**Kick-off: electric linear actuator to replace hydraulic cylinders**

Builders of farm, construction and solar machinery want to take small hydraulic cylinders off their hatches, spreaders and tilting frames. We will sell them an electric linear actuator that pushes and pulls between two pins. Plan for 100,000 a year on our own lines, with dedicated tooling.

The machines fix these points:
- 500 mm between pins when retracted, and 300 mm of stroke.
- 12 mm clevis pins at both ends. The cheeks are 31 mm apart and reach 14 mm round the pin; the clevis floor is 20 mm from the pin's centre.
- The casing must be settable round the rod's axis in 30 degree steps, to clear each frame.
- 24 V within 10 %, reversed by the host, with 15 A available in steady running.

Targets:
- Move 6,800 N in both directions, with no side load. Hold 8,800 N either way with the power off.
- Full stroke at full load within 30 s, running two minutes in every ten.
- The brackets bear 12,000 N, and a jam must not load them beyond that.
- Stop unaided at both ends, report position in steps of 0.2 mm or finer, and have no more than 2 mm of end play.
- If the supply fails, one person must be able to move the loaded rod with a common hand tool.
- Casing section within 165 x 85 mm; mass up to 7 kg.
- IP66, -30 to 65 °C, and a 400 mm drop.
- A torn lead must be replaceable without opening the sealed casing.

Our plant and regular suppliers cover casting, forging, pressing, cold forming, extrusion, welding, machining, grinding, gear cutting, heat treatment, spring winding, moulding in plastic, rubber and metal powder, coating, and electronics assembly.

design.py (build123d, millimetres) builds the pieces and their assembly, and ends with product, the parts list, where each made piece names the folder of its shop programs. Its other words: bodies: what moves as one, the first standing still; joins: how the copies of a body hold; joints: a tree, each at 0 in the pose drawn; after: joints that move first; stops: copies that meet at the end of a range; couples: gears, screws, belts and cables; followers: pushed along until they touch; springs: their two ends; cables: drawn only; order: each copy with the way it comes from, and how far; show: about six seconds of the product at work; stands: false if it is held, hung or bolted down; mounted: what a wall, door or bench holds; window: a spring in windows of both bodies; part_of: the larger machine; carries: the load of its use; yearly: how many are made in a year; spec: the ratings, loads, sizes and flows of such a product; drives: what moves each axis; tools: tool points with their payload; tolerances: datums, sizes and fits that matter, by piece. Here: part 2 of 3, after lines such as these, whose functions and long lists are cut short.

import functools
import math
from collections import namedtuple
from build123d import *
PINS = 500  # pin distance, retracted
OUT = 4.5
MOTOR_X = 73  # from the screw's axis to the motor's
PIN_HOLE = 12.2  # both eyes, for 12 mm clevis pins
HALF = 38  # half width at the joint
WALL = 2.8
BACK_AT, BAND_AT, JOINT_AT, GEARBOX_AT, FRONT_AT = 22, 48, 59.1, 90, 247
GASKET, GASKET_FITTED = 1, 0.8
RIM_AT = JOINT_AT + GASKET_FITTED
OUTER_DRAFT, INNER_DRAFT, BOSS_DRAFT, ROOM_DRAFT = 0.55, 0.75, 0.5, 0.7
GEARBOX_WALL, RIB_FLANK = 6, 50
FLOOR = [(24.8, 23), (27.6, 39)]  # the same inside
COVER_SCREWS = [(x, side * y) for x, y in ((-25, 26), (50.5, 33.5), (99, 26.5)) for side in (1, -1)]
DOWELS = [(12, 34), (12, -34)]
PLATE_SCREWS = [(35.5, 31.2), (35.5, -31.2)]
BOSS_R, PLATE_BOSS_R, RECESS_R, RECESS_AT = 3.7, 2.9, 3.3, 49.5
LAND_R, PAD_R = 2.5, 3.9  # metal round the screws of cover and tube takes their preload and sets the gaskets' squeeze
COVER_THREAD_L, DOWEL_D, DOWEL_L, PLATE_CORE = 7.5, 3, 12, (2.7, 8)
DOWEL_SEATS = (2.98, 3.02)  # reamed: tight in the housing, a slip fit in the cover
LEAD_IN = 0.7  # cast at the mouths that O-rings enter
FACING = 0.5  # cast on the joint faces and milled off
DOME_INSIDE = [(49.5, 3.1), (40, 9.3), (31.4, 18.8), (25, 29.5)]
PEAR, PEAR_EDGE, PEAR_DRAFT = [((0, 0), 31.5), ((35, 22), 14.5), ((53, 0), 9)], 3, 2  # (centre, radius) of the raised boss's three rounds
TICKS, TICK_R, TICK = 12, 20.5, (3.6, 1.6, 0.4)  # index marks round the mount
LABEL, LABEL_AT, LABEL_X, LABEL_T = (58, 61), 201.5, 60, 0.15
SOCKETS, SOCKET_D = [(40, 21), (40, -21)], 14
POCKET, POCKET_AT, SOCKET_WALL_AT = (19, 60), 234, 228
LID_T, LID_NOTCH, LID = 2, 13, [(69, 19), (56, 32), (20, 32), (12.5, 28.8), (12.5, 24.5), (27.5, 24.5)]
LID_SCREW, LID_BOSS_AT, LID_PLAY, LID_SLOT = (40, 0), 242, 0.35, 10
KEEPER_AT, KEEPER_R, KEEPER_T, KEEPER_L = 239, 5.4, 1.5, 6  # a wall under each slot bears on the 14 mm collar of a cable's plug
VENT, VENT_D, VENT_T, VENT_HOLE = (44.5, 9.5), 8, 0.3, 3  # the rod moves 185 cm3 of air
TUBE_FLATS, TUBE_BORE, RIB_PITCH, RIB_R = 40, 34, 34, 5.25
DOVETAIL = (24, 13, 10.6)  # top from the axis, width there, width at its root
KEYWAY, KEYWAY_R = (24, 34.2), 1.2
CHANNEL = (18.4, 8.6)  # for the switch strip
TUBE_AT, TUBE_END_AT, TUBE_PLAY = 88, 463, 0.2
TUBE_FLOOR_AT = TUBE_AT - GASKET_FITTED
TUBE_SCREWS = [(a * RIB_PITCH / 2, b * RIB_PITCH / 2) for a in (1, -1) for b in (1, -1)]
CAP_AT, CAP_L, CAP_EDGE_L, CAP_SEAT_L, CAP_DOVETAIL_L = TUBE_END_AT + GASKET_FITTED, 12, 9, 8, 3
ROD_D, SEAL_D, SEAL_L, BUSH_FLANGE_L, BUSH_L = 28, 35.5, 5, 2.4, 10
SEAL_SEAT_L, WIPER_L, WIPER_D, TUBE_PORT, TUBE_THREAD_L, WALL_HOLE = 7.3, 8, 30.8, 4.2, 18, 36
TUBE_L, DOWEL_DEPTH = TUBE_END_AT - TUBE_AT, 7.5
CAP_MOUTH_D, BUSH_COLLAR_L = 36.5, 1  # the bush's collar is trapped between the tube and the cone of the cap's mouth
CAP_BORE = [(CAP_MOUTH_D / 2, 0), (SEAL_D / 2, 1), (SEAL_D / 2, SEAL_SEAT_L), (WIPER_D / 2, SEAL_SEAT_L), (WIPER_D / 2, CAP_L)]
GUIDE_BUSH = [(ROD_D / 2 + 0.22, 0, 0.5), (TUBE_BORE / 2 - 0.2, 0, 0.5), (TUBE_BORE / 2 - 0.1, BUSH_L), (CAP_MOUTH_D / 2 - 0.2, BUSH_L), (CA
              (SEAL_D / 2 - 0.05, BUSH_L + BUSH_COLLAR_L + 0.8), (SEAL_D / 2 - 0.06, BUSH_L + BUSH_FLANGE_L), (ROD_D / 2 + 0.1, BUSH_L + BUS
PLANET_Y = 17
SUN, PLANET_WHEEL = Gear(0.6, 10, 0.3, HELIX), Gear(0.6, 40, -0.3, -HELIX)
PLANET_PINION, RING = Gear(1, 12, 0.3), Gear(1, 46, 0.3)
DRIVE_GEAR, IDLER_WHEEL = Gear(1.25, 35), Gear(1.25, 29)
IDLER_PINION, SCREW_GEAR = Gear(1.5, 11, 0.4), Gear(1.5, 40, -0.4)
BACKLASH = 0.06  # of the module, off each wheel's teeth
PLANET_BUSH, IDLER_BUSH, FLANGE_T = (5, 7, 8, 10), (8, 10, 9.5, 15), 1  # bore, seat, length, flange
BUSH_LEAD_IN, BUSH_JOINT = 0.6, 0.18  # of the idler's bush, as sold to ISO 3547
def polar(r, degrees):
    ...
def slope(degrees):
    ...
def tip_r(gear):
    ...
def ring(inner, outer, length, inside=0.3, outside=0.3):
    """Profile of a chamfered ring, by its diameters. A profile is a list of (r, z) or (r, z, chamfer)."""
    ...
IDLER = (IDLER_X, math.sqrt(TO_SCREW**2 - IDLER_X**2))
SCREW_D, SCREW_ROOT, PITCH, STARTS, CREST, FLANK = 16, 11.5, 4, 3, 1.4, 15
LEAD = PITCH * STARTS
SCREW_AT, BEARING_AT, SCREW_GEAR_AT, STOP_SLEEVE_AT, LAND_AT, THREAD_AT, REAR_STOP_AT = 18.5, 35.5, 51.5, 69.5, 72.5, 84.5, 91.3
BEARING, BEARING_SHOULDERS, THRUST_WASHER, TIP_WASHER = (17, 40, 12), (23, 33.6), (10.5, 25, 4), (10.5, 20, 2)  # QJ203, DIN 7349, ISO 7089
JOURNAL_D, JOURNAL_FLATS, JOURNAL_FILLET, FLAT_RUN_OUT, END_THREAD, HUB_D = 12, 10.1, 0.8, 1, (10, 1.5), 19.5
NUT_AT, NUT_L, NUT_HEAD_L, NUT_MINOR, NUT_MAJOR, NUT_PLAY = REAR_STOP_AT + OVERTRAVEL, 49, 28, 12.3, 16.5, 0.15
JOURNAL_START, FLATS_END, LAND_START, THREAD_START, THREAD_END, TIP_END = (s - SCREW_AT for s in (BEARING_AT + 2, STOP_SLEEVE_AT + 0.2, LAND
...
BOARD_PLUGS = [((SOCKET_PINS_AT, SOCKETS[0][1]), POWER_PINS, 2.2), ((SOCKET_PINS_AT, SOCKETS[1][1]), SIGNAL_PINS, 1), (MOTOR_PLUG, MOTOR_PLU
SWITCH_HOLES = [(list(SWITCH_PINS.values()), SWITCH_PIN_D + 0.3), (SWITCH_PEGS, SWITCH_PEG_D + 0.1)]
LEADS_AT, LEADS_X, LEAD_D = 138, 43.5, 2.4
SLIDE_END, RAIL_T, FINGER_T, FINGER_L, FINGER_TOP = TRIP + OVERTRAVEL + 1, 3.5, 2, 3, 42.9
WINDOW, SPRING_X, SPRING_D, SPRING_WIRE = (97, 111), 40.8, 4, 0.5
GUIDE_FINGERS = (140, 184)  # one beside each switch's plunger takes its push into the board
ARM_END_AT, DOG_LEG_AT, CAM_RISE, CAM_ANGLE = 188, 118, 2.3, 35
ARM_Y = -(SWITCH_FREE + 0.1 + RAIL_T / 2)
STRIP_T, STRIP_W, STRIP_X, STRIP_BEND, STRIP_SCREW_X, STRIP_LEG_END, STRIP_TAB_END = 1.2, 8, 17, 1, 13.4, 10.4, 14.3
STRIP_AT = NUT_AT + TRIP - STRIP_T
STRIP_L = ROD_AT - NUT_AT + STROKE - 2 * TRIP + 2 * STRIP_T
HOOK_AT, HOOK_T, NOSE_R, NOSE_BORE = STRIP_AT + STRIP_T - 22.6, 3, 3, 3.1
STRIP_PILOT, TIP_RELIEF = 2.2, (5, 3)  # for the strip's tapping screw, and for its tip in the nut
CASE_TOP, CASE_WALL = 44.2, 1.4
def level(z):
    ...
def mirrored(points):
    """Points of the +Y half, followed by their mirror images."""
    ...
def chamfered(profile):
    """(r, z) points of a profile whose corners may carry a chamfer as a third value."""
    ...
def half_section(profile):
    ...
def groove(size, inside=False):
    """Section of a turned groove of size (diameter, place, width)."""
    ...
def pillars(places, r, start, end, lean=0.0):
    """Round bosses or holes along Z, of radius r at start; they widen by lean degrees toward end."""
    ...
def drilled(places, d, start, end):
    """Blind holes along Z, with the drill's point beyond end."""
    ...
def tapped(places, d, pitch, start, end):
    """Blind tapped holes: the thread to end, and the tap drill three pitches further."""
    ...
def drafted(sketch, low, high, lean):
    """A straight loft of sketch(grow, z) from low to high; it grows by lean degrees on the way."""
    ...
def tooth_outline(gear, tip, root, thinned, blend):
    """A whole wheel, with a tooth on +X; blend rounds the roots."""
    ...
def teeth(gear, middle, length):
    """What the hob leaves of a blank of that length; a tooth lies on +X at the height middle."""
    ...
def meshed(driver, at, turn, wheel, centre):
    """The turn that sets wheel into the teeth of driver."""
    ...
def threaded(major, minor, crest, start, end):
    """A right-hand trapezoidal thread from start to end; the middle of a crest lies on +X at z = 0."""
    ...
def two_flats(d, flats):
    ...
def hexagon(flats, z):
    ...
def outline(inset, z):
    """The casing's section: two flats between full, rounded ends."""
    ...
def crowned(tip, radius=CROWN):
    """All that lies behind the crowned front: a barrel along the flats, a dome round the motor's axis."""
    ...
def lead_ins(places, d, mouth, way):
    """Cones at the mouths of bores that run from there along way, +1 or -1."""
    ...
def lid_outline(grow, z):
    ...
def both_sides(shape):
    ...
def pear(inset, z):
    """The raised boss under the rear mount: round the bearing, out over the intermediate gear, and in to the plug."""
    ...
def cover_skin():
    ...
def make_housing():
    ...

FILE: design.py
@functools.cache
def cover_room():
    end = RIM_AT + 2 * FACING
    turned = lambda profile, at: Pos(*at) * Solid.revolve(half_section(profile).face(), 360, Axis.Z)
    seat, step, floor = INSERT_D / 2, INSERT_STEP[0] / 2, BACK_AT - 1
    sleeve = [(0, floor), (seat + 3.6, floor), (seat + 2.7, SLEEVE_END_AT), (seat + LEAD_IN, SLEEVE_END_AT), (seat - 0.3, SLEEVE_END_AT - 1), (seat - 0.7, INSERT_SEAT_AT + FACING), (step + 0.4, INSERT_SEAT_AT + FACING),
              (step + 0.3, INSERT_AT - FACING), (seat - 4.8, INSERT_AT - FACING), (seat - 5.2, floor + 2), (10.4, floor + 2), (9.8, CLAW_AT - 0.2), (0, CLAW_AT - 0.2)]
    with BuildPart() as boss:
        extrude(pear(WALL, BACK_AT + 3), amount=DOME_INSIDE[0][0] + 1 - BACK_AT - 3, dir=(0, 0, 1))
        draft(boss.faces().filter_by(Plane.XY, reverse=True), level(BACK_AT + 3), -PEAR_DRAFT)
        fillet(boss.edges().group_by(Axis.Z)[0], 1)
    with BuildPart() as room:
        loft([outline(inset, z) for z, inset in DOME_INSIDE])
        loft([outline(DOME_INSIDE[0][1], DOME_INSIDE[0][0]), outline(WALL, end)], ruled=True)
        add(boss.part)
        add(pillars(COVER_SCREWS + DOWELS, BOSS_R, end + 1, floor, 1) + pillars(COVER_SCREWS, RECESS_R + 1.8, RECESS_AT + 1.5, floor, 1.5), mode=Mode.SUBTRACT)
        add(drafted(cross_wall, BAND_AT, floor, 1.5), mode=Mode.SUBTRACT)
        add(pillars([(0, 0)], MOUNT_FLANGE_D / 2, MOUNT_SEAT_AT, floor, 10) + pillars([INDEX_PEG], 1.35, MOUNT_SEAT_AT + 2.5, floor + 4, 3), mode=Mode.SUBTRACT)
        add(turned(sleeve, (MOTOR_X, 0)), mode=Mode.SUBTRACT)  # brake sleeve, plug boss
        add(both_sides(drafted(insert_lug, INSERT_SEAT_AT - 0.2, INSERT_AT - FACING, 2)), mode=Mode.SUBTRACT)
        add(pillars([IDLER], 8.6, IDLER_BOSS_AT + FACING, floor, 1.5), mode=Mode.SUBTRACT)
        add(drafted(idler_rib, BAND_AT - 2, floor, 1.5), mode=Mode.SUBTRACT)
        add(pillars([IDLER], AXLE_D / 2 - 1.1, MOUNT_SEAT_AT, IDLER_AT + 1, 1.5) + pillars([(0, 0)], MOUNT_NECK_D / 2 - 0.6, BACK_AT, MOUNT_SEAT_AT + 1, 3))
        add(lead_ins([(0, 0)], MOUNT_NECK_D, MOUNT_SEAT_AT, -1))
        add(pillars([(MOTOR_X, 0)], 3.7, PLUG_SEAT_AT - FACING, CLAW_AT, 3))
    return room.part


def insert_lug(grow, z):
    """Keeps the brake's insert from turning."""
    with BuildSketch(level(z)) as lug:
        with Locations((MOTOR_X, INSERT_MOUTH / 2 + 0.5 - grow)):
            Rectangle(INSERT_LUG_W + 2 * grow, (INSERT_D - INSERT_MOUTH) / 2, align=(Align.CENTER, Align.MIN))
    return lug.sketch


def cross_wall(grow, z):
    """Between the rear mount and the brake."""
    with BuildSketch(level(z)) as wall:
        with Locations((CROSS_WALL_X, 0)):
            Rectangle(2.2 + 2 * grow, 3 * HALF)
    return wall.sketch


def idler_rib(grow, z):
    """From the intermediate axle's boss to the brake sleeve."""
    way = Vector(MOTOR_X - IDLER[0], -IDLER[1]).normalized()
    with BuildSketch(level(z)) as rib:
        with Locations(Vector(IDLER) + way * 11):
            Rectangle(8, 2.4 + 2 * grow, rotation=math.degrees(math.atan2(way.Y, way.X)))
    return rib.sketch


@functools.cache
def cover_outside():
    with BuildPart() as outside:
        add(cover_skin())
        add(pillars([(MOTOR_X, 0)], PLUG_SEAT_D / 2 - 0.5, PLUG_SEAT_AT - FACING, BACK_AT - 1, 3), mode=Mode.SUBTRACT)
        with BuildSketch(level(BACK_AT)):
            with PolarLocations(TICK_R, TICKS):
                Rectangle(*TICK[:2])
        extrude(amount=TICK[2], taper=15, mode=Mode.SUBTRACT)
    return outside.part


@functools.cache
def cover_casting():
    with BuildPart() as casting:
        add(cover_outside())
        add(cover_room(), mode=Mode.SUBTRACT)
    return casting.part


def make_rear_cover():
    with BuildPart() as cover:
        add(cover_casting())
        split(bisect_by=level(JOINT_AT), keep=Keep.BOTTOM)
        add(pillars(COVER_SCREWS, LAND_R, JOINT_AT, RIM_AT))
        add(pillars(COVER_SCREWS, 3.4 / 2, RECESS_AT, RIM_AT) + drilled(DOWELS, DOWEL_SEATS[1], JOINT_AT, JOINT_AT - DOWEL_DEPTH), mode=Mode.SUBTRACT)
        add(pillars([(0, 0)], MOUNT_NECK_D / 2, BACK_AT, MOUNT_SEAT_AT) + pillars([(MOTOR_X, 0)], INSERT_D / 2, INSERT_SEAT_AT, JOINT_AT), mode=Mode.SUBTRACT)
        add(pillars([IDLER], 9, IDLER_BOSS_AT, JOINT_AT) + drilled([IDLER], AXLE_D, IDLER_AT, AXLE_AT - 2), mode=Mode.SUBTRACT)
        add(pillars([(MOTOR_X, 0)], PLUG_SEAT_D / 2, BACK_AT, PLUG_SEAT_AT), mode=Mode.SUBTRACT)
        add(pillars([(MOTOR_X, 0)], PLUG_D / 2, PLUG_SEAT_AT, CLAW_AT), mode=Mode.SUBTRACT)  # M10 x 1, for a DIN 908 plug
    return cover.part


def make_cover_gasket():
    with BuildPart() as gasket:
        with BuildSketch() as rim:
            add(outline(0, 0))
            add(outline(WALL, 0), mode=Mode.SUBTRACT)
            with Locations(*COVER_SCREWS, *DOWELS):
                Circle(BOSS_R)
            with Locations(*COVER_SCREWS):
                Circle(LAND_R + 0.05, mode=Mode.SUBTRACT)
            with Locations(*DOWELS):
                Circle(DOWEL_D / 2 + 0.1, mode=Mode.SUBTRACT)
        extrude(amount=GASKET)
    return gasket.part


def lid_shape(grow):
    with BuildPart() as shell:
        extrude(lid_outline(grow, POCKET_AT - 2), amount=FRONT_AT - POCKET_AT + 3, dir=(0, 0, 1))
        add(crowned(FRONT_AT), mode=Mode.INTERSECT)
        add(crowned(FRONT_AT - LID_T), mode=Mode.SUBTRACT)
    return shell.part


def lid_counterbore():
    return pillars([LID_SCREW], 4.2, LID_BOSS_AT + LID_T, FRONT_AT + 1, 2)[0]


def cable_way(r, length, z):
    """Round a socket's axis, and out toward the side."""
    with BuildSketch(level(z)) as way:
        with Locations(SOCKETS[0]):
            Circle(r)
            Rectangle(2 * r, length, align=(Align.CENTER, Align.MIN))
    return way.sketch


def plug_keeper():
    with BuildPart() as keeper:
        add(drafted(lambda grow, z: cable_way(KEEPER_R + KEEPER_T + grow, KEEPER_L + 1, z), KEEPER_AT, FRONT_AT, 1))
        add(drafted(lambda grow, z: cable_way(KEEPER_R - grow, 2 * KEEPER_L, z), KEEPER_AT, FRONT_AT, 1), mode=Mode.SUBTRACT)
        add(crowned(FRONT_AT - LID_T / 2), mode=Mode.INTERSECT)
    return keeper.part


def make_cable_cover():
    with BuildPart() as lid:
        add(lid_shape(-LID_PLAY))
        add(pillars([LID_SCREW], 5.8, LID_BOSS_AT, FRONT_AT - 1, 2) + both_sides(plug_keeper()))
        add([lid_counterbore(), *pillars([LID_SCREW], 4.5 / 2, LID_BOSS_AT, FRONT_AT)], mode=Mode.SUBTRACT)
        slot = Solid.extrude(cable_way(LID_SLOT / 2, HALF, POCKET_AT).face(), (0, 0, FRONT_AT - POCKET_AT))  # a cable passes here, its plug doesn't
        add(both_sides(slot), mode=Mode.SUBTRACT)
    return lid.part


def make_label():
    with BuildPart() as label:
        add(drafted(lambda grow, z: outline(grow - LABEL_T, z), RIM_AT - FACING, FRONT_AT + 1, OUTER_DRAFT))
        add(drafted(outline, RIM_AT - FACING, FRONT_AT + 1, OUTER_DRAFT), mode=Mode.SUBTRACT)
        with BuildSketch(Plane.XZ):
            with Locations((LABEL_X, LABEL_AT)):
                RectangleRounded(*LABEL, 2.5)
        extrude(amount=-2 * HALF, mode=Mode.INTERSECT)
    return label.part


# Outer tube


def tube_outline(dovetail=True):
    top, wide, narrow = DOVETAIL
    with BuildSketch() as section:
        Rectangle(TUBE_FLATS, TUBE_FLATS)
        with Locations(*TUBE_SCREWS):
            Circle(RIB_R)
        if dovetail:  # the grooves beside it take reed switches
            Polygon(*mirrored([(1 - TUBE_FLATS / 2, narrow / 2), (-TUBE_FLATS / 2, narrow / 2), (-top, wide / 2)]), align=None)
        fillet(section.vertices(), 0.6)
    return section.sketch


def keyed_bore():
    """The tube's bore, with a keyway for each of the nut's shoes."""
    with BuildSketch() as bore:
        Circle(TUBE_BORE / 2)
        RectangleRounded(*KEYWAY, KEYWAY_R)
        fillet(bore.vertices().filter_by(lambda v: abs(math.hypot(v.X, v.Y) - TUBE_BORE / 2) < 0.01 and abs(v.Y) > 1), 0.5)
    return bore.sketch


def tube_section():
    with BuildSketch() as section:
        add(tube_outline())
        add(keyed_bore(), mode=Mode.SUBTRACT)
        RectangleRounded(*CHANNEL, 0.4, align=(Align.MIN, Align.CENTER), mode=Mode.SUBTRACT)
        with Locations(*TUBE_SCREWS):
            Circle(TUBE_PORT / 2, mode=Mode.SUBTRACT)
    return section.sketch


def make_outer_tube():
    with BuildPart() as tube:
        extrude(tube_section(), amount=TUBE_L)
        add(pillars(TUBE_SCREWS, 5 / 2, 0, TUBE_THREAD_L) + pillars(TUBE_SCREWS, 5 / 2, TUBE_L, TUBE_L - TUBE_THREAD_L), mode=Mode.SUBTRACT)
    return tube.part


def make_tube_gasket():
    with BuildPart() as gasket:
        with BuildSketch():
            add(tube_outline())
            Circle(CAP_MOUTH_D / 2, mode=Mode.SUBTRACT)
            RectangleRounded(*CHANNEL, 0.4, align=(Align.MIN, Align.CENTER), mode=Mode.SUBTRACT)
            with Locations(*TUBE_SCREWS):
                Circle(PAD_R + 0.05, mode=Mode.SUBTRACT)
        extrude(amount=GASKET)
    return gasket.part


@functools.cache
def cap_outside():
    with BuildPart() as cap:
        extrude(tube_outline(False), amount=CAP_L, taper=1)
        revolve(half_section([(0, 0), (TUBE_FLATS, 0), (TUBE_FLATS, CAP_EDGE_L - 1), (TUBE_FLATS / 2, CAP_EDGE_L), (ROD_D / 2 + 2, CAP_L), (0, CAP_L)]), axis=Axis.Z, mode=Mode.INTERSECT)
        add(pillars(TUBE_SCREWS, RIB_R + 0.1, CAP_SEAT_L, CAP_L, 5), mode=Mode.SUBTRACT)
        with BuildSketch():
            Polygon(*mirrored([(1 - TUBE_FLATS / 2, DOVETAIL[2] / 2 - 0.3), (-DOVETAIL[0], DOVETAIL[1] / 2)]), align=None)
        extrude(amount=CAP_DOVETAIL_L, dir=(0, 0, 1), taper=3)
        add(pillars(TUBE_SCREWS, PAD_R, -GASKET_FITTED, 0, 3))
        add(pillars(TUBE_SCREWS, 5.3 / 2, 0, CAP_SEAT_L, 1.5) + pillars(TUBE_SCREWS, 5.3 / 2, 0, -GASKET_FITTED, 3), mode=Mode.SUBTRACT)
    return cap.part


def cap_room():
    return turned_part([(0, 0), (SEAL_D / 2 - 0.3, 0), (SEAL_D / 2 - 0.7, SEAL_SEAT_L - 0.3), (WIPER_D / 2 - 0.3, SEAL_SEAT_L - 0.3), (WIPER_D / 2 - 0.6, CAP_L), (0, CAP_L)])


def make_front_cap():
    with BuildPart() as cap:
        add(cap_outside())
        add(cap_room(), mode=Mode.SUBTRACT)
        revolve(half_section([(0, 0), *CAP_BORE, (0, CAP_L)]), axis=Axis.Z, mode=Mode.SUBTRACT)
    return cap.part


def make_guide_bush():
    with BuildPart() as bush:
        revolve(half_section(GUIDE_BUSH), axis=Axis.Z)
    return bush.part


# Screw, nut and rod


def make_lead_screw():
    with BuildPart() as screw:
        with BuildSketch(Plane.XZ) as journal:
            Polygon(*chamfered([*SCREW_JOURNAL, *SCREW_NECK, (0, THREAD_START)]), align=None)
            fillet(journal.vertices().sort_by_distance((JOURNAL_R, LAND_START))[0], JOURNAL_FILLET)
        revolve(axis=Axis.Z)
        with BuildSketch(Plane.YZ):  # two flats drive it
            with Locations(*((side * (JOURNAL_FLATS / 2 - 0.02 + END_R), FLATS_END + FLAT_RUN_OUT) for side in (1, -1))):
                RectangleRounded(2 * END_R, FLATS_END, FLAT_RUN_OUT, align=(Align.CENTER, Align.MAX))
        extrude(amount=SCREW_D, both=True, mode=Mode.SUBTRACT)
        revolve(half_section([(0, THREAD_END), *SCREW_TIP]), axis=Axis.Z)
        add(threaded(SCREW_D, SCREW_ROOT, CREST, THREAD_START, THREAD_END), clean=False)
    return screw.part


def make_screw_gear():
    count, radius, d = SCREW_GEAR_HOLES
    with BuildPart() as gear:
        revolve(half_section(SCREW_GEAR_BLANK), axis=Axis.Z)
        add(teeth(SCREW_GEAR, 0, SCREW_GEAR_L), mode=Mode.INTERSECT)
        extrude(two_flats(JOURNAL_D, JOURNAL_FLATS + 0.02), amount=SCREW_GEAR_L, mode=Mode.SUBTRACT)
        with PolarLocations(radius, count):
            Hole(d / 2)
    return gear.part


def make_bearing_sleeve():
    with BuildPart() as sleeve:
        revolve(half_section(SLEEVE), axis=Axis.Z)
    return sleeve.part


def make_stop_sleeve():
    with BuildPart() as sleeve:
        revolve(half_section(STOP_SLEEVE), axis=Axis.Z)
    return sleeve.part


def make_stop_collar():
    with BuildPart() as collar:
        revolve(half_section(STOP_COLLAR), axis=Axis.Z)
    return collar.part


def make_tip_guide():
    with BuildPart() as guide:
        revolve(half_section(TIP_GUIDE), axis=Axis.Z)
    return guide.part


def make_rear_mount():
    count, radius, d = INDEX_HOLES
    with BuildPart() as mount:
        revolve(half_section(REAR_MOUNT), axis=Axis.Z)  # the cup is the seat of a QJ203 bearing
        for size in (MOUNT_RELIEF, MOUNT_GROOVE):
            revolve(groove(size), axis=Axis.Z, mode=Mode.SUBTRACT)
        Cylinder(PIN_HOLE / 2, 2 * EYE_D, rotation=(90, 0, 0), mode=Mode.SUBTRACT)
        add(drilled([polar(radius, 360 * k / count) for k in range(count)], d, MOUNT_SEAT_AT, MOUNT_SEAT_AT + INDEX_DEPTH), mode=Mode.SUBTRACT)
    return mount.part


def make_mount_nut():
    with BuildPart() as nut:
        revolve(half_section(MOUNT_NUT), axis=Axis.Z)
        extrude(hexagon(MOUNT_NUT_AF, 0), amount=MOUNT_NUT_L, mode=Mode.INTERSECT)
    return nut.part


def make_bearing_retainer():
    with BuildPart() as retainer:
        revolve(half_section(RETAINER), axis=Axis.Z)  # knurled outside
        revolve(groove(RETAINER_RELIEF, inside=True), axis=Axis.Z, mode=Mode.SUBTRACT)
    return retainer.part


def nut_key():
    """The section of the nut's head: a rib for each shoe, a lobe for the magnet, and one that pushes the switch strip."""
    with BuildSketch() as key:
        Circle(NUT_LOBE_R)
        Rectangle(TUBE_BORE, NUT_LOBE_W, mode=Mode.INTERSECT)
        Rectangle(NUT_RIB_W, 2 * NUT_RIB_TOP)
        fillet(key.vertices().sort_by_distance((0, 0))[:4], NUT_BLEND)
    return key.sketch


def make_drive_nut():
    d, _, z = NUT_MAGNET
    crest = CREST + NUT_PLAY - (NUT_MAJOR - SCREW_D) * slope(FLANK)
    peg_hole = Plane.XZ * drilled([(0, z)], SHOE_PEG[0], -NUT_RIB_TOP, SHOE_PEG[1] + 0.5 - NUT_RIB_TOP)[0]
    with BuildPart() as nut:
        revolve(half_section([(0, 0), *NUT[1:-1], (0, NUT_TRAPEZOID_L)]), axis=Axis.Z)
        revolve(groove(NUT_RELIEF), axis=Axis.Z, mode=Mode.SUBTRACT)
        with BuildSketch():
            Circle(TUBE_BORE)
            add(nut_key(), mode=Mode.SUBTRACT)
        extrude(amount=NUT_HEAD_L, mode=Mode.SUBTRACT)
        add([Plane.YZ * drilled([(0, z)], d + 0.1, -NUT_LOBE_R, MAGNET_X)[0], *both_sides(peg_hole)], mode=Mode.SUBTRACT)
        with BuildSketch():
            SlotCenterPoint((STRIP_X, 0), (STRIP_SCREW_X, 0), TIP_RELIEF[0])
        extrude(amount=TIP_RELIEF[1], mode=Mode.SUBTRACT)
        add(threaded(NUT_MAJOR, NUT_MINOR, crest, -1, NUT_TRAPEZOID_L + 1), mode=Mode.SUBTRACT, clean=False)
    return nut.part


def across_nut(y):
    """A plane that looks along +Y from the middle of the nut's head."""
    return Plane((0, y, NUT_HEAD_L / 2), x_dir=(1, 0, 0), z_dir=(0, 1, 0))


def shoe_outside():
    with BuildPart() as outside:
        with BuildSketch(across_nut(SHOE_EDGE)):
            Rectangle(SHOE_W, SHOE_L)
        extrude(amount=SHOE_TOP - SHOE_EDGE)
        for axis, lean in ((Axis.X, 0.5), (Axis.Z, 4)):  # the mould's halves shut on each other at the open ends
            draft(outside.faces().filter_by(axis), across_nut(SHOE_EDGE), lean)
        fillet(outside.edges().group_by(Axis.Y)[1], KEYWAY_R + 0.3)
        fillet(outside.edges().group_by(Axis.Y)[-1], KEYWAY_R)
    return outside.part


def shoe_room():
    d, length = SHOE_PEG
    with BuildPart() as room:
        with BuildSketch(across_nut(NUT_RIB_TOP)):
            Rectangle(NUT_RIB_W, NUT_HEAD_L)
        extrude(amount=SHOE_EDGE - NUT_RIB_TOP, taper=-0.5)
        add(across_nut(NUT_RIB_TOP - length) * turned_part([(0, 0), (d / 2 + 0.04, 0, 0.4), (d / 2 + 0.04, length), (0, length)]), mode=Mode.SUBTRACT)  # the peg
    return room.part


def make_guide_shoe():
    with BuildPart() as shoe:
        add(shoe_outside())
        add(shoe_room(), mode=Mode.SUBTRACT)
    return shoe.part


def jam_notches():
    count, width, depth, _ = JAM_NOTCHES
    return [polar(NUT_LOBE_R - depth + width / 2, 360 * (k + 0.5) / count) for k in range(count)]


def make_jam_ring():
    """It locks the rod on the nut where the front eye's hole lies parallel to the rear one's."""
    with BuildPart() as jam:
        revolve(half_section(JAM_RING), axis=Axis.Z)
        add(pillars(jam_notches(), JAM_NOTCHES[1] / 2, 0, JAM_NOTCHES[3]), mode=Mode.SUBTRACT)
    return jam.part


def make_rod():
    with BuildPart() as rod:
        revolve(half_section(ROD), axis=Axis.Z)
    return rod.part


def make_front_eye():
    with BuildPart() as eye:
        revolve(half_section(FRONT_EYE), axis=Axis.Z)
        revolve(groove(EYE_GROOVE), axis=Axis.Z, mode=Mode.SUBTRACT)
        add(drilled([(0, 0)], EYE_RECESS[0], SHOULDER - SPIGOT_L, SHOULDER - SPIGOT_L + EYE_RECESS[1]), mode=Mode.SUBTRACT)
        Cylinder(PIN_HOLE / 2, 2 * ROD_D, rotation=(90, 0, 0), mode=Mode.SUBTRACT)
    return eye.part


# Motor plate, carrier and first stage


def plate_outline():
    with BuildSketch(level(MOTOR_AT)) as plate:
        with Locations((MOTOR_X, 0)):
            Circle(PLATE_R)
        Polygon(*PLATE_EARS[::-1], align=None)
        with Locations((BOARD_X, 0)):
            Rectangle(2 * (FINGER_TOP + 0.5 - BOARD_X), 6, mode=Mode.SUBTRACT)  # the slide's finger passes here
        with Locations(*COVER_SCREWS[-2:]):
            Circle(BOSS_R + (MOTOR_AT - RIM_AT) * slope(BOSS_DRAFT) + 0.15, mode=Mode.SUBTRACT)  # located by the housing's corner bosses
        fillet(plate.vertices(), 1.2)
    return plate.sketch


def plate_casting():
    ys = [y for _, y in BOARD_SCREWS]
    with BuildPart() as plate:
        extrude(plate_outline(), amount=PLATE_T, dir=(0, 0, -1))
        draft(plate.faces().filter_by(Plane.XY, reverse=True), level(MOTOR_AT), -2)
        add(pillars([IDLER], 6.6, PLATE_AT - PLATE_LUG_L, PLATE_AT, 3))
        with BuildSketch(level(PLATE_AT)):
            with Locations((BOARD_X - SEAT_STOCK + 0.25, sum(ys) / 2)):
                RectangleRounded(10, ys[0] - ys[1] + 7, 1.5, align=(Align.MIN, Align.CENTER))
        extrude(amount=-PLATE_LUG_L, taper=2)
        add(pillars([(MOTOR_X, 0)], MOTOR_PILOT[0] / 2 - 0.7, MOTOR_AT, PLATE_AT, 3) + pillars([IDLER], AXLE_D / 2 - 1.1, MOTOR_AT, PLATE_AT - PLATE_LUG_L, 3), mode=Mode.SUBTRACT)
    return plate.part


def make_motor_plate():
    start = PLATE_AT - PLATE_LUG_L
    with BuildPart() as plate:
        add(plate_casting())
        add(pillars([(MOTOR_X, 0)], MOTOR_PILOT[0] / 2, start, MOTOR_AT) + pillars([IDLER], AXLE_D / 2, start, MOTOR_AT), mode=Mode.SUBTRACT)
        add(pillars([(MOTOR_X, y) for y in (PLANET_Y, -PLANET_Y)], PLANET_HOLE / 2, start, MOTOR_AT), mode=Mode.SUBTRACT)
        add(pillars([(MOTOR_X + x, 0) for x in (MOTOR_SCREW_X, -MOTOR_SCREW_X)], 5.5 / 2, start, MOTOR_AT) + pillars(PLATE_SCREWS, 3.4 / 2, start, MOTOR_AT), mode=Mode.SUBTRACT)
        with Locations((BOARD_X, BOARD_NOTCH[0], start)):
            Box(BOARD_X, BOARD_NOTCH[1] - BOARD_NOTCH[0], MOTOR_AT - start, align=(Align.MAX, Align.MIN, Align.MIN), mode=Mode.SUBTRACT)
        add([Plane.YZ * hole for hole in tapped([(y, z) for z, y in BOARD_SCREWS], 3, 0.5, BOARD_X, BOARD_X + 6)], mode=Mode.SUBTRACT)
    return plate.part


def carrier_outline(grow, z):
    with BuildSketch(level(z)) as wall:
        Circle(CARRIER_R + grow)
        Rectangle(2 * (CARRIER_HALF + grow), 3 * CARRIER_R, mode=Mode.INTERSECT)
        fillet(wall.vertices(), 2)
    return wall.sketch


def carrier_gap(grow, z):
    """Between the two posts."""
    with BuildSketch(level(z)) as gap:
        Rectangle(2 * (CARRIER_GAP + grow), 3 * CARRIER_R)
    return gap.sketch

def planet_room(grow, z):
    with BuildSketch(level(z)) as room:
        with Locations((0, PLANET_Y)):
            Circle(tip_r(PLANET_WHEEL) + 0.4 + grow)
        with Locations((0, CARRIER_POST / 2 - grow)):
            Rectangle(2 * CARRIER_R, 2 * CARRIER_R, align=(Align.CENTER, Align.MIN))
    return room.sketch


def carrier_outside():
    with BuildPart() as outside:
        add(drafted(carrier_outline, 0, CARRIER_L, 3))
        with BuildSketch(level(CARRIER_L)):
            SlotCenterToCenter(2 * MOTOR_SCREW_X, 12)
        extrude(amount=-CARRIER_EAR, taper=3)
    return outside.part


def carrier_casting():
    with BuildPart() as carrier:
        add(carrier_outside())
        add(both_sides(drafted(planet_room, CARRIER_WALL, CARRIER_L, 1.5)), mode=Mode.SUBTRACT)
        add(drafted(carrier_gap, CARRIER_BOSS_L, CARRIER_L, 1.5), mode=Mode.SUBTRACT)
        add(pillars([(0, 0)], 8.2, CARRIER_BOSS_L, 1, 3))
        add(pillars([(0, 0)], 4.1, 0, CARRIER_BOSS_L, 2.5), mode=Mode.SUBTRACT)
    return carrier.part


def make_planet_carrier():
    with BuildPart() as carrier:
        add(carrier_casting())
        add(pillars([(0, 0)], CLUTCH_BUSH[0] / 2, 0, CARRIER_BOSS_L) + pillars([(0, PLANET_Y), (0, -PLANET_Y)], PLANET_HOLE / 2, 0, CARRIER_WALL), mode=Mode.SUBTRACT)
        add(pillars([(0, PLANET_Y), (0, -PLANET_Y)], PLANET_MOUTH / 2, 0, 1, -45), mode=Mode.SUBTRACT)
        add(pillars([(0, 0)], PIN_RECESS[0] / 2, 0, PIN_RECESS[1]) + pillars([(MOTOR_SCREW_X, 0), (-MOTOR_SCREW_X, 0)], 5.5 / 2, CARRIER_WALL, CARRIER_L), mode=Mode.SUBTRACT)
    return carrier.part


def hobbed(blank, gear, width):
    with BuildPart() as wheel:
        revolve(half_section(blank), axis=Axis.Z)
        add(teeth(gear, width / 2, max(p[1] for p in blank)), mode=Mode.INTERSECT)
    return wheel.part


def make_sun_pinion():
    return hobbed(SUN_BLANK, SUN, SUN_W)


def make_planet_wheel():
    return hobbed(PLANET_WHEEL_BLANK, PLANET_WHEEL, PLANET_W)


def make_planet_pinion():
    return hobbed(PLANET_PINION_BLANK, PLANET_PINION, PLANET_TEETH_L)


def make_planet_pin():
    with BuildPart() as pin:
        revolve(half_section(PLANET_PIN), axis=Axis.Z)
    return pin.part


def make_idler_pinion():
    return hobbed(IDLER_PINION_BLANK, IDLER_PINION, IDLER_TEETH_L)


def make_idler_wheel():
    return hobbed(IDLER_WHEEL_BLANK, IDLER_WHEEL, IDLER_WHEEL_W)


def make_idler_axle():
    with BuildPart() as axle:
        revolve(half_section(AXLE), axis=Axis.Z)
    return axle.part


def make_drive_gear():
    """Its two jaws are the load's side of the brake."""
    with BuildPart() as hub:
        revolve(half_section([*DRIVE_GEAR_HUB, (JAWS.inner, 0)]), axis=Axis.Z)
        with BuildSketch(level(-JAW_L)):
            Circle(GEAR_SHOULDER_R + 1)
            add(jaw_sections(JAWS._replace(inner=JAWS.inner - 1, outer=JAWS.outer + 1)), mode=Mode.SUBTRACT)
        extrude(amount=JAW_L - GEAR_SHOULDER_T, mode=Mode.SUBTRACT)
        add(leg_notches(JAWS, -JAW_L), mode=Mode.SUBTRACT)
    with BuildPart() as gear:
        add(hobbed([(JAWS.inner, 0), *DRIVE_GEAR_RIM], DRIVE_GEAR, DRIVE_GEAR_W))
        add(hub.part)
    return gear.part


# Overload clutch


def ring_gaps():
    """The broach's outline: the gaps between the inner teeth, one of them on +Y."""
    return Rot(0, 0, 90) * tooth_outline(RING, tip_r(RING) + 0.25 * RING.module, RING_TIP_R - 0.1, -BACKLASH * RING.module, 0)


def make_ring_wheel():
    with BuildPart() as wheel:
        revolve(half_section(RING_BLANK), axis=Axis.Z)
        revolve(groove(CHIP_GROOVE, inside=True), axis=Axis.Z, mode=Mode.SUBTRACT)
        revolve(groove(STAKE_GROOVE), axis=Axis.Z, mode=Mode.SUBTRACT)
        extrude(Pos(0, 0, RING_TEETH) * ring_gaps(), amount=RING_L, dir=(0, 0, 1), mode=Mode.SUBTRACT)
        with BuildSketch():  # slots for the clutch plates' lugs
            with PolarLocations(RING_D / 2, LUGS):
                Rectangle(10, LUG_W)
        extrude(amount=WEB, mode=Mode.SUBTRACT)
    return wheel.part


def make_clutch_plate():
    bore, d, t = CLUTCH_PLATE
    with BuildPart() as plate:
        with BuildSketch() as flat:
            Circle(d / 2)
            with PolarLocations(d / 2, LUGS):
                Rectangle(RING_D - d - 0.8, LUG_W - 0.2)
            fillet(flat.vertices().filter_by(lambda v: math.hypot(v.X, v.Y) > d / 2 + 1), 0.8)
            Circle(bore / 2, mode=Mode.SUBTRACT)
            with Locations(*BALL_PLACES):
                Circle(DIMPLE_D / 2, mode=Mode.SUBTRACT)  # the balls' seats are pierced, not coined
        extrude(amount=t)
    return plate.part


def ball_ring_bore():
    return two_flats(SHAFT_D + 0.2, SHAFT_FLATS + 0.15)


def make_ball_ring():
    with BuildPart() as cage:
        with BuildSketch():
            Circle(BALL_RING[0] / 2)
            add(ball_ring_bore(), mode=Mode.SUBTRACT)
            with Locations(*BALL_PLACES):
                Circle(BALL_D / 2 + 0.05, mode=Mode.SUBTRACT)
        extrude(amount=BALL_RING[1])
    return cage.part


def cup_section(staked):
    inner, r = RING_D / 2 + 0.05, STAKE_GROOVE[0] / 2 + 0.05
    edge = CUP_L - STAKE_GROOVE[2] + 0.2
    rim = [(inner + CUP_T, edge + 0.4), (r + CUP_T + 0.2, CUP_L), (r, CUP_L - 0.3), (inner, edge)] if staked else [(inner + CUP_T, CUP_L), (inner, CUP_L)]
    with BuildSketch(Plane.XZ) as section:
        Polygon((CUP_HOLE / 2, 0), (inner + CUP_T, 0), *rim, (inner, CUP_T), (CUP_HOLE / 2, CUP_T), align=None)
        fillet(section.vertices().sort_by_distance((inner + CUP_T, 0))[0], CUP_BEND + CUP_T)
        fillet(section.vertices().filter_by(lambda v: abs(v.X - inner) + abs(v.Y - CUP_T) < 0.01), CUP_BEND)
    return section.sketch


def make_clutch_cap():
    with BuildPart() as cap:
        revolve(cup_section(True), axis=Axis.Z)
    return cap.part


def make_clutch_shaft():
    with BuildPart() as shaft:
        revolve(half_section(CLUTCH_SHAFT), axis=Axis.Z)  # the bore is the seat of a 10 x 12 wrapped bush
        revolve(groove(SHAFT_CHAMBER, inside=True), axis=Axis.Z, mode=Mode.SUBTRACT)
        extrude(hexagon(SHAFT_HEX + 0.02, 0), amount=SHAFT_CHAMBER[1], mode=Mode.SUBTRACT)
        Box(2 * SHAFT_D, SHAFT_FLATS, 3 * SHAFT_L, mode=Mode.INTERSECT)
    return shaft.part


def make_clutch_pin():
    with BuildPart() as pin:
        revolve(half_section(CLUTCH_PIN), axis=Axis.Z)
        add(tapped([(0, 0)], 5, 0.8, 0, CLUTCH_PIN_THREAD_L), mode=Mode.SUBTRACT)
    return pin.part


# Brake


def make_brake_insert():
    with BuildPart() as insert:
        revolve(half_section(BRAKE_INSERT), axis=Axis.Z)
        Box(INSERT_LUG_W + 0.3, INSERT_D, 2 * INSERT_STEP[1], mode=Mode.SUBTRACT)
    return insert.part


def brake_bends():
    """Radius of the coil, the angle that a leg's bend takes from it, the coil's angle, and where the straight leg begins."""
    r = (INSERT_BORE - BRAKE_WIRE) / 2
    lead = math.degrees(math.asin(BRAKE_BEND / (r - BRAKE_BEND)))
    return r, lead, 360 * BRAKE_TURNS - 2 * (LEG_ANGLE + lead), (r - BRAKE_BEND) * math.cos(math.radians(lead))


def make_brake_spring():
    r, lead, coil, knee = brake_bends()
    helix = Rot(0, 0, LEG_ANGLE + lead) * Edge.make_helix(BRAKE_PITCH, BRAKE_PITCH * coil / 360, r)
    path, heading = [], helix % 0
    for k in range(4 * BRAKE_TURNS):  # the coil, in quarter turns
        path.append(Edge.make_tangent_arc(helix @ (k / (4 * BRAKE_TURNS)), heading, helix @ ((k + 1) / (4 * BRAKE_TURNS))))
        heading = path[-1] % 1
    for side, end, way in ((1, 0, -(helix % 0)), (-1, 1, heading)):  # the legs point inward, one on each side of a jaw
        bend = Edge.make_tangent_arc(helix @ end, way, Vector(*polar(knee, side * LEG_ANGLE), (helix @ end).Z))
        path += [bend, Edge.make_line(bend @ 1, bend @ 1 + (bend % 1) * (knee - LEG_TIP))]
    with BuildPart() as spring:
        with BuildSketch(Plane(path[-1] @ 1, z_dir=path[-1] % 1)):
            Circle(BRAKE_WIRE / 2)
        sweep(path=Wire(path), clean=False)
    return spring.part


def jaw_flank(jaws, side, r, back=0.0):
    """A point of a jaw's flat flank. Both flanks lie half a wire on from their radius, where the next jaw's flank or a leg meets them squarely."""
    angle = jaws.middle + side * jaws.half
    return Vector(polar(r, angle)) + Vector(polar(BRAKE_WIRE / 2 - side * back, angle + 90))


def jaw_sections(jaws):
    """Two opposite parts of a ring."""
    corner = lambda r, side: jaw_flank(jaws, side, math.sqrt(r**2 - BRAKE_WIRE**2 / 4))
    with BuildSketch() as pair:
        with BuildLine():
            arcs = [ThreePointArc(corner(r, -1), polar(r, jaws.middle), corner(r, 1)) for r in (jaws.outer, jaws.inner)]
            for end in (0, 1):
                Line(arcs[0] @ end, arcs[1] @ end)
        make_face()
        add(pair.sketch_local, rotation=180)
    return pair.sketch


def leg_notches(jaws, z):
    """Room for a leg in the tip of both jaws, from z up."""
    corners = [jaw_flank(jaws, 1, r, back) for r, back in ((jaws.inner - 2, -1), (jaws.outer + 1, -1), (jaws.outer + 1, LEG_NOTCH[0]), (jaws.inner - 2, LEG_NOTCH[0]))]
    notch = Solid.extrude(Face(Wire.make_polygon(corners)), (0, 0, LEG_NOTCH[1]))
    return [Pos(0, 0, z) * Rot(0, 0, turn) * notch for turn in (0, 180)]


def crank_socket():
    """For a 6 mm hexagon key."""
    return drafted(lambda grow, z: hexagon(CRANK_KEY + 2 * grow, z), CLAW_FLANGE + CLAW_HUB_L, 0, 0.5)


def make_driving_claw():
    with BuildPart() as claw:
        Cylinder(CLAW_R, CLAW_FLANGE, align=(Align.CENTER, Align.CENTER, Align.MIN))
        extrude(hexagon(SHAFT_HEX - 0.1, CLAW_FLANGE), amount=CLAW_HUB_L, taper=0.5)
        extrude(Pos(0, 0, CLAW_FLANGE) * jaw_sections(FINGERS), amount=CLAW_L - CLAW_FLANGE, dir=(0, 0, 1), taper=0.5)
        add([crank_socket(), *leg_notches(FINGERS, CLAW_L - LEG_NOTCH[1])], mode=Mode.SUBTRACT)
    return claw.part


# End switches


def floor_x(z):
    return FLOOR[0][0] + (z - GEARBOX_AT + GEARBOX_WALL) * slope(INNER_DRAFT)


def rail_line():
    """(y, station) along the middle of the slide: it steps aside of the switches, and rises to a cam between their plungers."""
    first, last = (z + SWITCH_PLUNGER for z, _ in SWITCHES)
    run = CAM_RISE / slope(CAM_ANGLE)
    return [(0, HOOK_AT), (0, DOG_LEG_AT), (ARM_Y, DOG_LEG_AT - ARM_Y), (ARM_Y, first + 1), (ARM_Y + CAM_RISE, first + 1 + run), (ARM_Y + CAM_RISE, last - 1 - run), (ARM_Y, last - 1), (ARM_Y, ARM_END_AT)]


def make_switch_slide():
    top, low = BOARD_X - BOARD_T - 0.2, lambda z: floor_x(z + SLIDE_END) + 0.4
    with BuildPart() as slide:
        with BuildSketch(Plane.YZ):
            Polygon(*((y + RAIL_T / 2, z) for y, z in rail_line()), *((y - RAIL_T / 2, z) for y, z in reversed(rail_line())), align=None)
        extrude(amount=BOARD_X, dir=(1, 0, 0))
        with BuildSketch(Plane.XZ):
            Polygon((STRIP_SCREW_X, HOOK_AT), (top - 2.5, HOOK_AT), (top - 2.5, GEARBOX_AT - 3), (top, GEARBOX_AT), (top, ARM_END_AT), (low(ARM_END_AT), ARM_END_AT),
                    (low(HOOK_AT + HOOK_T), HOOK_AT + HOOK_T), (STRIP_SCREW_X, HOOK_AT + HOOK_T), align=None)
        extrude(amount=HALF, both=True, mode=Mode.INTERSECT)
        for y, z, end in ((0, WINDOW[0] - FINGER_L, FINGER_TOP), (0, WINDOW[1], FINGER_TOP), *((ARM_Y, z, BOARD_X + 1) for z in GUIDE_FINGERS)):
            with Locations((top, y, z)):
                Box(end - top, FINGER_T, FINGER_L, align=(Align.MIN, Align.CENTER, Align.MIN))
        add(pillars([(STRIP_SCREW_X, 0)], NOSE_R, HOOK_AT, STRIP_AT))  # the nose reaches through the gear case's wall
        add(pillars([(STRIP_SCREW_X, 0)], NOSE_BORE / 2, STRIP_AT, HOOK_AT, 0.5), mode=Mode.SUBTRACT)
    return slide.part


def make_switch_strip():
    outer = STRIP_X + STRIP_T
    with BuildPart() as strip:
        with BuildSketch(Plane.XZ) as side:
            Polygon((STRIP_LEG_END, 0), (outer, 0), (outer, STRIP_L), (STRIP_TAB_END, STRIP_L), (STRIP_TAB_END, STRIP_L - STRIP_T), (STRIP_X, STRIP_L - STRIP_T), (STRIP_X, STRIP_T), (STRIP_LEG_END, STRIP_T), align=None)
            corners = side.vertices().group_by(Axis.X)
            fillet(corners[-1], STRIP_BEND + STRIP_T)
            fillet(side.vertices().filter_by(lambda v: abs(v.X - STRIP_X) < 0.01), STRIP_BEND)
        extrude(amount=STRIP_W / 2, both=True)
        add(pillars([(STRIP_SCREW_X, 0)], STRIP_PILOT / 2, 0, STRIP_T), mode=Mode.SUBTRACT)
    return strip.part


def spring_case_room():
    """Drawn as the board is: X is the station, and the case stands below z = 0."""
    middle, length = sum(WINDOW) / 2, WINDOW[1] - WINDOW[0]
    with BuildPart() as room:
        for size in ((length, SPRING_D + 0.6), (length + 2 * CASE_WALL + 2, FINGER_T + 0.5)):
            with BuildSketch():
                with Locations((middle, 0)):
                    Rectangle(*size)
            extrude(amount=BOARD_X - FINGER_TOP - 0.2, taper=0.5)
        add(pillars(CASE_SCREWS, 0.85, BOARD_X - CASE_TOP, 0, 0.5))
    return room.part


def spring_case_outside():
    with BuildPart() as case:
        with BuildSketch() as plan:
            with Locations((sum(WINDOW) / 2, 0)):
                RectangleRounded(WINDOW[1] - WINDOW[0] + 2 * CASE_WALL + 0.6, SPRING_D + 0.6 + 2 * CASE_WALL, 1)
        extrude(amount=BOARD_X - CASE_TOP, taper=3.5)
        add(pillars(CASE_SCREWS, 2.9, BOARD_X - CASE_TOP, 0, 1))
    return case.part


def make_spring_case():
    with BuildPart() as case:
        add(spring_case_outside())
        add(spring_case_room(), mode=Mode.SUBTRACT)
    return case.part


def make_centring_spring():
    with BuildPart() as spring:
        Cylinder(SPRING_D / 2, WINDOW[1] - WINDOW[0], align=(Align.CENTER, Align.CENTER, Align.MIN))
        Hole(SPRING_D / 2 - SPRING_WIRE)
    return spring.part


def board_slots():
    """(middle, length) of the slots for the slide's fingers."""
    reach = 2 * SLIDE_END + 1.3  # the fingers' corners meet the round ends early
    return [((sum(WINDOW) / 2, 0), WINDOW[1] - WINDOW[0] + 2 * FINGER_L + reach), *(((z + FINGER_L / 2, ARM_Y), FINGER_L + reach) for z in GUIDE_FINGERS)]


def board_holes():
    """(place, diameter) of the holes for screws, pegs and the pins of the large parts."""
    groups = [((0, 0), BOARD_SCREWS, 3.2), ((0, 0), CASE_SCREWS, 2.4), *BOARD_PLUGS]
    groups += [(place, SOCKET_PEGS, SOCKET_PEG_D + 0.1) for place, *_ in BOARD_PLUGS[:2]]
    groups += [(switch, places, d) for switch in SWITCHES for places, d in SWITCH_HOLES]
    return [((x + dx, y + dy), d) for (x, y), places, d in groups for dx, dy in places]


def board_outline():
    with BuildSketch() as flat:
        Polygon(*BOARD[::-1], align=None)
        fillet(flat.vertices(), 0.7)
        for middle, length in board_slots():
            with Locations(middle):
                SlotOverall(length, FINGER_T + 0.3, mode=Mode.SUBTRACT)
    return flat.sketch


def make_board():
    with BuildPart() as board:
        extrude(board_outline(), amount=BOARD_T, dir=(0, 0, 1))
        for place, d in board_holes():
            add(pillars([place], d / 2, 0, BOARD_T), mode=Mode.SUBTRACT)
    return board.part


# Bought parts


def turned_part(profile):
    with BuildPart() as part:
        revolve(half_section(profile), axis=Axis.Z)
    return part.part


def hexalobe(size, z):
    """The recess of ISO 10664, by its size over the lobes."""
    with BuildSketch(level(z)) as recess:
        with BuildLine():
            at = lambda share, angle: polar(share * size / 2, angle)
            for turn in range(0, 360, 60):
                ThreePointArc(at(0.87, turn - 13), at(1, turn), at(0.87, turn + 13))
                ThreePointArc(at(0.87, turn + 13), at(0.72, turn + 30), at(0.87, turn + 47))
        make_face()
    return recess.sketch


def screw(d, length, head_d, head_h, key, top=None, recess=hexagon):
    """A screw with its head on z = 0; top is the diameter that a domed head keeps."""
    head = [(head_d / 2, 0.3 * head_h), (0.41 * head_d, 0.72 * head_h), (top / 2, head_h)] if top else [(head_d / 2, head_h, 0.1 * d)]
    with BuildPart() as part:
        revolve(half_section([(0, -length), (d / 2, -length, 0.12 * d), (d / 2, 0), (head_d / 2, 0), *head, (0, head_h)]), axis=Axis.Z)
        extrude(recess(key, head_h), amount=0.55 * head_h, dir=(0, 0, -1), mode=Mode.SUBTRACT)
    return part.part


def o_ring(bore, cord):
    with BuildPart() as part:
        Torus((bore + cord) / 2, cord / 2)
    return part.part


def dowel(d, length):
    return turned_part([(0, 0), (d / 2, 0, 0.1 * d), (d / 2, length, 0.1 * d), (0, length)])


def tapping_screw(d, length):
    head, high = 0.95 * d, 0.83 * d
    with BuildPart() as part:
        revolve(half_section([(0, -length), (0.1 * d, -length), (d / 2, 0.8 * d - length), (d / 2, 0), (head, 0), (head, 0.48 * d), (0.63 * d, high), (0, high)]), axis=Axis.Z)
        extrude(hexagon(0.7 * d, high), amount=-0.45 * d, mode=Mode.SUBTRACT)
    return part.part


def make_lock_nut():
    with BuildPart() as nut:
        revolve(half_section([(5, 0), (8, 0), (9.25, 1), (9.25, 7.4), (8, 8.4), (7.5, 8.4), (6.4, 11.4), (5, 11.4)]), axis=Axis.Z)
        extrude(hexagon(16.02, 0), amount=12, mode=Mode.INTERSECT)
    return nut.part


def make_crank_plug():
    with BuildPart() as plug:
        revolve(half_section([(0, -8), (PLUG_D / 2, -8, 0.7), (PLUG_D / 2, -1.5), (4.2, -1.5), (4.2, 0), (7, 0), (7, 3, 0.5), (0, 3)]), axis=Axis.Z)
        extrude(hexagon(5, 3), amount=-5, mode=Mode.SUBTRACT)
    return plug.part


def make_rod_seal():
    """Two lips face the grease inside, and a wiper stands out through the cap."""
    r, w = ROD_D / 2, (SEAL_D - ROD_D) / 2
    lips = [(0.5, 0.45), (0.3, 0), (0.12, 0), (-0.1, 0.18), (0.06, 0.6), (0.08, 1.1), (-0.1, WIPER_L / SEAL_L), (0.08, WIPER_L / SEAL_L), (0.35, 1.2), (0.35, 1), (0.95, 1), (0.95, 0.6), (1.1, 0.18), (0.88, 0), (0.7, 0)]
    return turned_part([(r + a * w, b * SEAL_L) for a, b in lips])


def make_disc_spring():
    bore, d, t = DISC
    return turned_part([(d / 2, 0), (d / 2, t), (bore / 2, DISC_FITTED), (bore / 2, DISC_FITTED - t)])


def make_clutch_bush():
    bore, seat, length = CLUTCH_BUSH
    return turned_part(ring(bore, seat + 0.04, length, 0.2, 0.3))  # sold oversize


def flanged_bush(size):
    """Its flange lies under z = 0; it is sold oversize."""
    bore, seat, length, flange = size
    return turned_part([(bore / 2, -FLANGE_T, 0.3), (flange / 2, -FLANGE_T), (flange / 2, 0), (seat / 2 + 0.02, 0), (seat / 2 + 0.02, length - FLANGE_T, 0.3), (bore / 2, length - FLANGE_T, 0.2)])


def make_idler_bush():
    """Its flange lies over z = 0; it is sold oversize, and takes its size from the pinion's bore."""
    bore, seat, length, flange = IDLER_BUSH
    with BuildPart() as bush:
        with Locations((0, 0, FLANGE_T - length)):
            Cylinder(seat / 2, length, align=(Align.CENTER, Align.CENTER, Align.MIN))
        chamfer(bush.edges().filter_by(GeomType.CIRCLE).sort_by(Axis.Z)[0], BUSH_LEAD_IN, BUSH_LEAD_IN * slope(20), reference=bush.faces().filter_by(GeomType.CYLINDER)[0])
        Cylinder(flange / 2, FLANGE_T, align=(Align.CENTER, Align.CENTER, Align.MIN))
        Cylinder(bore / 2, 3 * length, mode=Mode.SUBTRACT)
        fillet(bush.edges().filter_by(GeomType.CIRCLE).group_by(Axis.Z)[-1].sort_by(SortBy.RADIUS)[0], 0.9 * FLANGE_T)
        with Locations((0, -flange / 2, 0)):
            Box(BUSH_JOINT, flange, 3 * length, mode=Mode.SUBTRACT)
    return bush.part


def make_ball():
    with BuildPart() as ball:
        Sphere(BALL_D / 2)
    return ball.part


def make_bearing_inner_ring():
    return turned_part(ring(BEARING[0], 23.6, BEARING[2], 0.6, 0.2))


def make_bearing_outer_ring():
    outer, width = BEARING[1] / 2, BEARING[2]
    return turned_part([(11.9, 0.6), (16.2, 0.6), (16.2, 0), (outer, 0, 0.6), (outer, width, 0.6), (16.2, width), (16.2, width - 0.6), (11.9, width - 0.6)])


def make_motor_stator():
    r, (pilot, pilot_l), shaft = MOTOR_D / 2, MOTOR_PILOT, MOTOR_SHAFT_D / 2 + 0.03
    with BuildPart() as stator:
        revolve(half_section([(shaft, -pilot_l), (pilot / 2 - 0.02, -pilot_l, 0.4), (pilot / 2 - 0.02, 0), (r, 0, 1), (r, MOTOR_L, 6), (MOTOR_RING[0] / 2, MOTOR_L), (MOTOR_RING[0] / 2, MOTOR_L + 8, 1.5),
                              (9, MOTOR_L + 8), (9, MOTOR_L + 18, 2), (0, MOTOR_L + 18), (0, MOTOR_L + 15), (shaft, MOTOR_L + 15), (shaft, MOTOR_L - 6), (22.5, MOTOR_L - 6), (22.5, 12), (shaft, 12)]), axis=Axis.Z)
        with Locations((LEADS_X - MOTOR_X - 2.5, MOTOR_PLUG[1], LEADS_AT - MOTOR_AT)):  # the leads' grommet
            Box(13, 10, 12, align=(Align.MIN, Align.CENTER, Align.MAX))
        add(pillars([(MOTOR_SCREW_X, 0), (-MOTOR_SCREW_X, 0)], 5 / 2, 0, 9), mode=Mode.SUBTRACT)
    return stator.part


def make_motor_rotor():
    end, r = SUN_AT + SUN_W - MOTOR_AT, MOTOR_SHAFT_D / 2
    return turned_part([(0, end + SUN_SHANK[1] + 1), (SUN_SHANK[0] / 2, end + SUN_SHANK[1] + 1), (SUN_SHANK[0] / 2, end, 0.3), (r, end, 0.3), (r, 12.1), (11, 12.1), (11, 24), (22, 24, 2), (22, MOTOR_L - 9, 2),
                        (6, MOTOR_L - 9), (6, MOTOR_L - 6.1), (r, MOTOR_L - 6.1), (r, MOTOR_L + 14), (0, MOTOR_L + 14)])


def make_switch_body():
    length, width, t = SWITCH
    with BuildPart() as body:
        with BuildSketch():
            RectangleRounded(length, width, 1)
        extrude(amount=t)
        for x, y in SWITCH_PINS.values():  # terminals, bent down into the board
            with Locations((x, y - 1.5, 3) if abs(y) > width / 2 else (x + 1.2, y, 3)):
                Box(*((2.4, 5, 0.8) if abs(y) > width / 2 else (4.4, 2.4, 0.8)))
        add(pillars(SWITCH_PINS.values(), SWITCH_PIN_D / 2, 3, -BOARD_T - 1) + pillars(SWITCH_PEGS, SWITCH_PEG_D / 2, 0, -BOARD_T))
        with Locations(Location((SWITCH_PLUNGER, -width / 2, t / 2), (90, 0, 0))):
            Cylinder(1.7, 12, mode=Mode.SUBTRACT)
    return body.part


def make_switch_plunger():
    with BuildPart() as plunger:
        with Locations(Location((SWITCH_PLUNGER, -SWITCH_FREE, SWITCH[2] / 2), (-90, 0, 0))):
            Cylinder(1.6, 6, align=(Align.CENTER, Align.CENTER, Align.MIN))
        fillet(plunger.edges().group_by(Axis.Y)[0], 1)
    return plunger.part


def socket(pins, pin_d):
    """A sealed socket on the board's front edge: its nose stands in the housing's bore, and has a key in its mouth."""
    r, seal, board = SOCKET_D / 2 - 0.05, SOCKET_RING_AT - BOARD_END_AT, BOARD_X - SOCKETS[0][0]
    with BuildPart() as body:
        revolve(half_section([(0, 0), (r, 0), (r, SOCKET_L, 1), (5, SOCKET_L), (5, 6), (0, 6)]), axis=Axis.Z)
        revolve(groove((11.6, seal - 1, 2)), axis=Axis.Z, mode=Mode.SUBTRACT)
        with Locations((5, 0, 6)):
            Box(1.6, 1.6, SOCKET_L - 7, align=(Align.CENTER, Align.CENTER, Align.MIN))
        add(pillars([(x * 1.2, y * 0.9) for x, y in pins], pin_d / 2, 6, 14))
        with Locations((board, 0, 0)):
            Box(5.5, 10, 10, align=(Align.MIN, Align.CENTER, Align.MAX))
        for places, d, length in ((pins, pin_d, BOARD_T + 1.2), (SOCKET_PEGS, SOCKET_PEG_D, BOARD_T)):
            add([Plane.YZ * pin for pin in pillars([(y, SOCKET_PINS_AT - BOARD_END_AT + z) for z, y in places], d / 2, board, board - length)])
    return body.part


def make_motor_socket():
    with BuildPart() as body:
        with Locations((3, 0, 0)):
            Box(14, 10.2, 5.2, align=(Align.MAX, Align.CENTER, Align.MAX))
        with Locations((-4, 0, -2.6)):
            Box(7, 8.6, 3.6, align=(Align.MAX, Align.CENTER, Align.CENTER), mode=Mode.SUBTRACT)
        add(pillars(MOTOR_PLUG_PINS, 0.8, 0, BOARD_T + 1.2))
    return body.part


def make_motor_plug():
    with BuildPart() as body:
        with Locations((-11, 0, -2.6)):
            Box(7, 10.2, 5, align=(Align.MAX, Align.CENTER, Align.CENTER))
            Box(6.8, 8.64, 3.64, align=(Align.MIN, Align.CENTER, Align.CENTER))  # tight in the socket
    return body.part


# Assembly: the rod lies along +x, the motor toward +y, and the unit rests on a flat side


def at(station, x=0, y=0, turn=0, back=False):
    """The place of a piece's origin; back turns its Z toward the rear."""
    return Location(Plane.YZ.offset(station)) * Pos(x, y + HALF) * Rot(0, 0, turn) * Rot(180 * back, 0, 0)


def on_board(station, y=0, z=0):
    return Location(Plane((station, BOARD_X - z, y + HALF), x_dir=(1, 0, 0), z_dir=(0, -1, 0)))


def point(station, x=0, y=0):
    return [station, x, y + HALF]


SCREW_TURN = -((NUT_AT + OUT - SCREW_AT) * 360 / LEAD % (360 / STARTS))
IDLER_TURN = meshed(SCREW_GEAR, (0, 0), SCREW_TURN, IDLER_PINION, IDLER)
FINGER_TURN = FINGERS.middle - FINGERS.half  # here a finger drives the rear leg and a jaw
DRIVE_GEAR_TURN, BRAKE_TURN = FINGER_TURN - JAWS.half, FINGER_TURN - LEG_ANGLE
IDLER_WHEEL_TURN = meshed(DRIVE_GEAR, (MOTOR_X, 0), DRIVE_GEAR_TURN, IDLER_WHEEL, IDLER)
PLANETS = [(PLANET_Y, 0), (-PLANET_Y, 180)]  # place, turn
PLANET_WHEEL_TURN = meshed(SUN, (0, 0), 90, PLANET_WHEEL, (0, PLANET_Y))
EYE_PIN_AT, WASHER_AT = PINS + OUT, BEARING_AT - THRUST_WASHER[2]

if __name__ == "__main__":
    tube_gasket, planet_wheel, planet_pinion, clutch_plate = make_tube_gasket(), make_planet_wheel(), make_planet_pinion(), make_clutch_plate()
    cover_screw, tube_screw, motor_screw = screw(3, 16, 5.5, 3, 2.8, None, hexalobe), screw(5, 20, 9.5, 3.7, 4.5, 5.6, hexalobe), screw(5, 16, 8.5, 5, 4)
    plate_screw, board_screw, case_screw = screw(3, 12, 5.6, 2.4, 2, 3.2), screw(3, 6, 5.6, 2.4, 2, 3.2), tapping_screw(2.2, 6.5)
    cover_dowel, planet_pin, socket_ring = dowel(DOWEL_D, DOWEL_L), make_planet_pin(), o_ring(11.5, 1.5)
    lock_nut, shoe, planet_bush, idler_bush = make_lock_nut(), make_guide_shoe(), flanged_bush(PLANET_BUSH), make_idler_bush()
    bush, ball, disc = make_clutch_bush(), make_ball(), make_disc_spring()
    switch, plunger = make_switch_body(), make_switch_plunger()
    assembly = Compound(children=[
        at(0) * make_housing(),  # Housing-1
        at(0) * make_rear_cover(),  # Rear cover-1
        at(JOINT_AT - (GASKET - GASKET_FITTED) / 2) * make_cover_gasket(),  # Cover gasket-1
        *[at(RECESS_AT, *p, back=True) * cover_screw for p in COVER_SCREWS],  # Cover screw, thread lock
        *[at(RIM_AT + DOWEL_DEPTH - 1 - DOWEL_L, *p) * cover_dowel for p in DOWELS],  # Cover dowel
        at(0) * make_cable_cover(),  # Cable cover-1
        at(LID_BOSS_AT + LID_T, *LID_SCREW) * screw(4, 8, 8, 3.1, 3.95, 4.9, hexalobe),  # Cable cover screw-1
        at(POCKET_AT, *VENT) * turned_part([(0, 0), (VENT_D / 2, 0), (VENT_D / 2, VENT_T), (0, VENT_T)]),  # Vent-1
        at(0) * make_label(),  # Label-1
        at(TUBE_AT) * make_outer_tube(),  # Outer tube-1
        *[at(s - (GASKET - GASKET_FITTED) / 2) * tube_gasket for s in (TUBE_FLOOR_AT, TUBE_END_AT)],  # Tube gasket

        *[at(s, *p, back=s < TUBE_AT) * tube_screw for s in (GEARBOX_AT - GEARBOX_WALL, CAP_AT + CAP_SEAT_L) for p in TUBE_SCREWS],  # Tube screw, thread lock
        at(CAP_AT) * make_front_cap(),  # Front cap-1
        at(TUBE_END_AT - BUSH_L) * make_guide_bush(),  # Guide bush-1
        at(CAP_AT + SEAL_SEAT_L - SEAL_L) * make_rod_seal(),  # Rod seal-1
        at(0) * make_rear_mount(),  # Rear mount-1
        at(BACK_AT - MOUNT_NUT_L) * make_mount_nut(),  # Mount nut-1
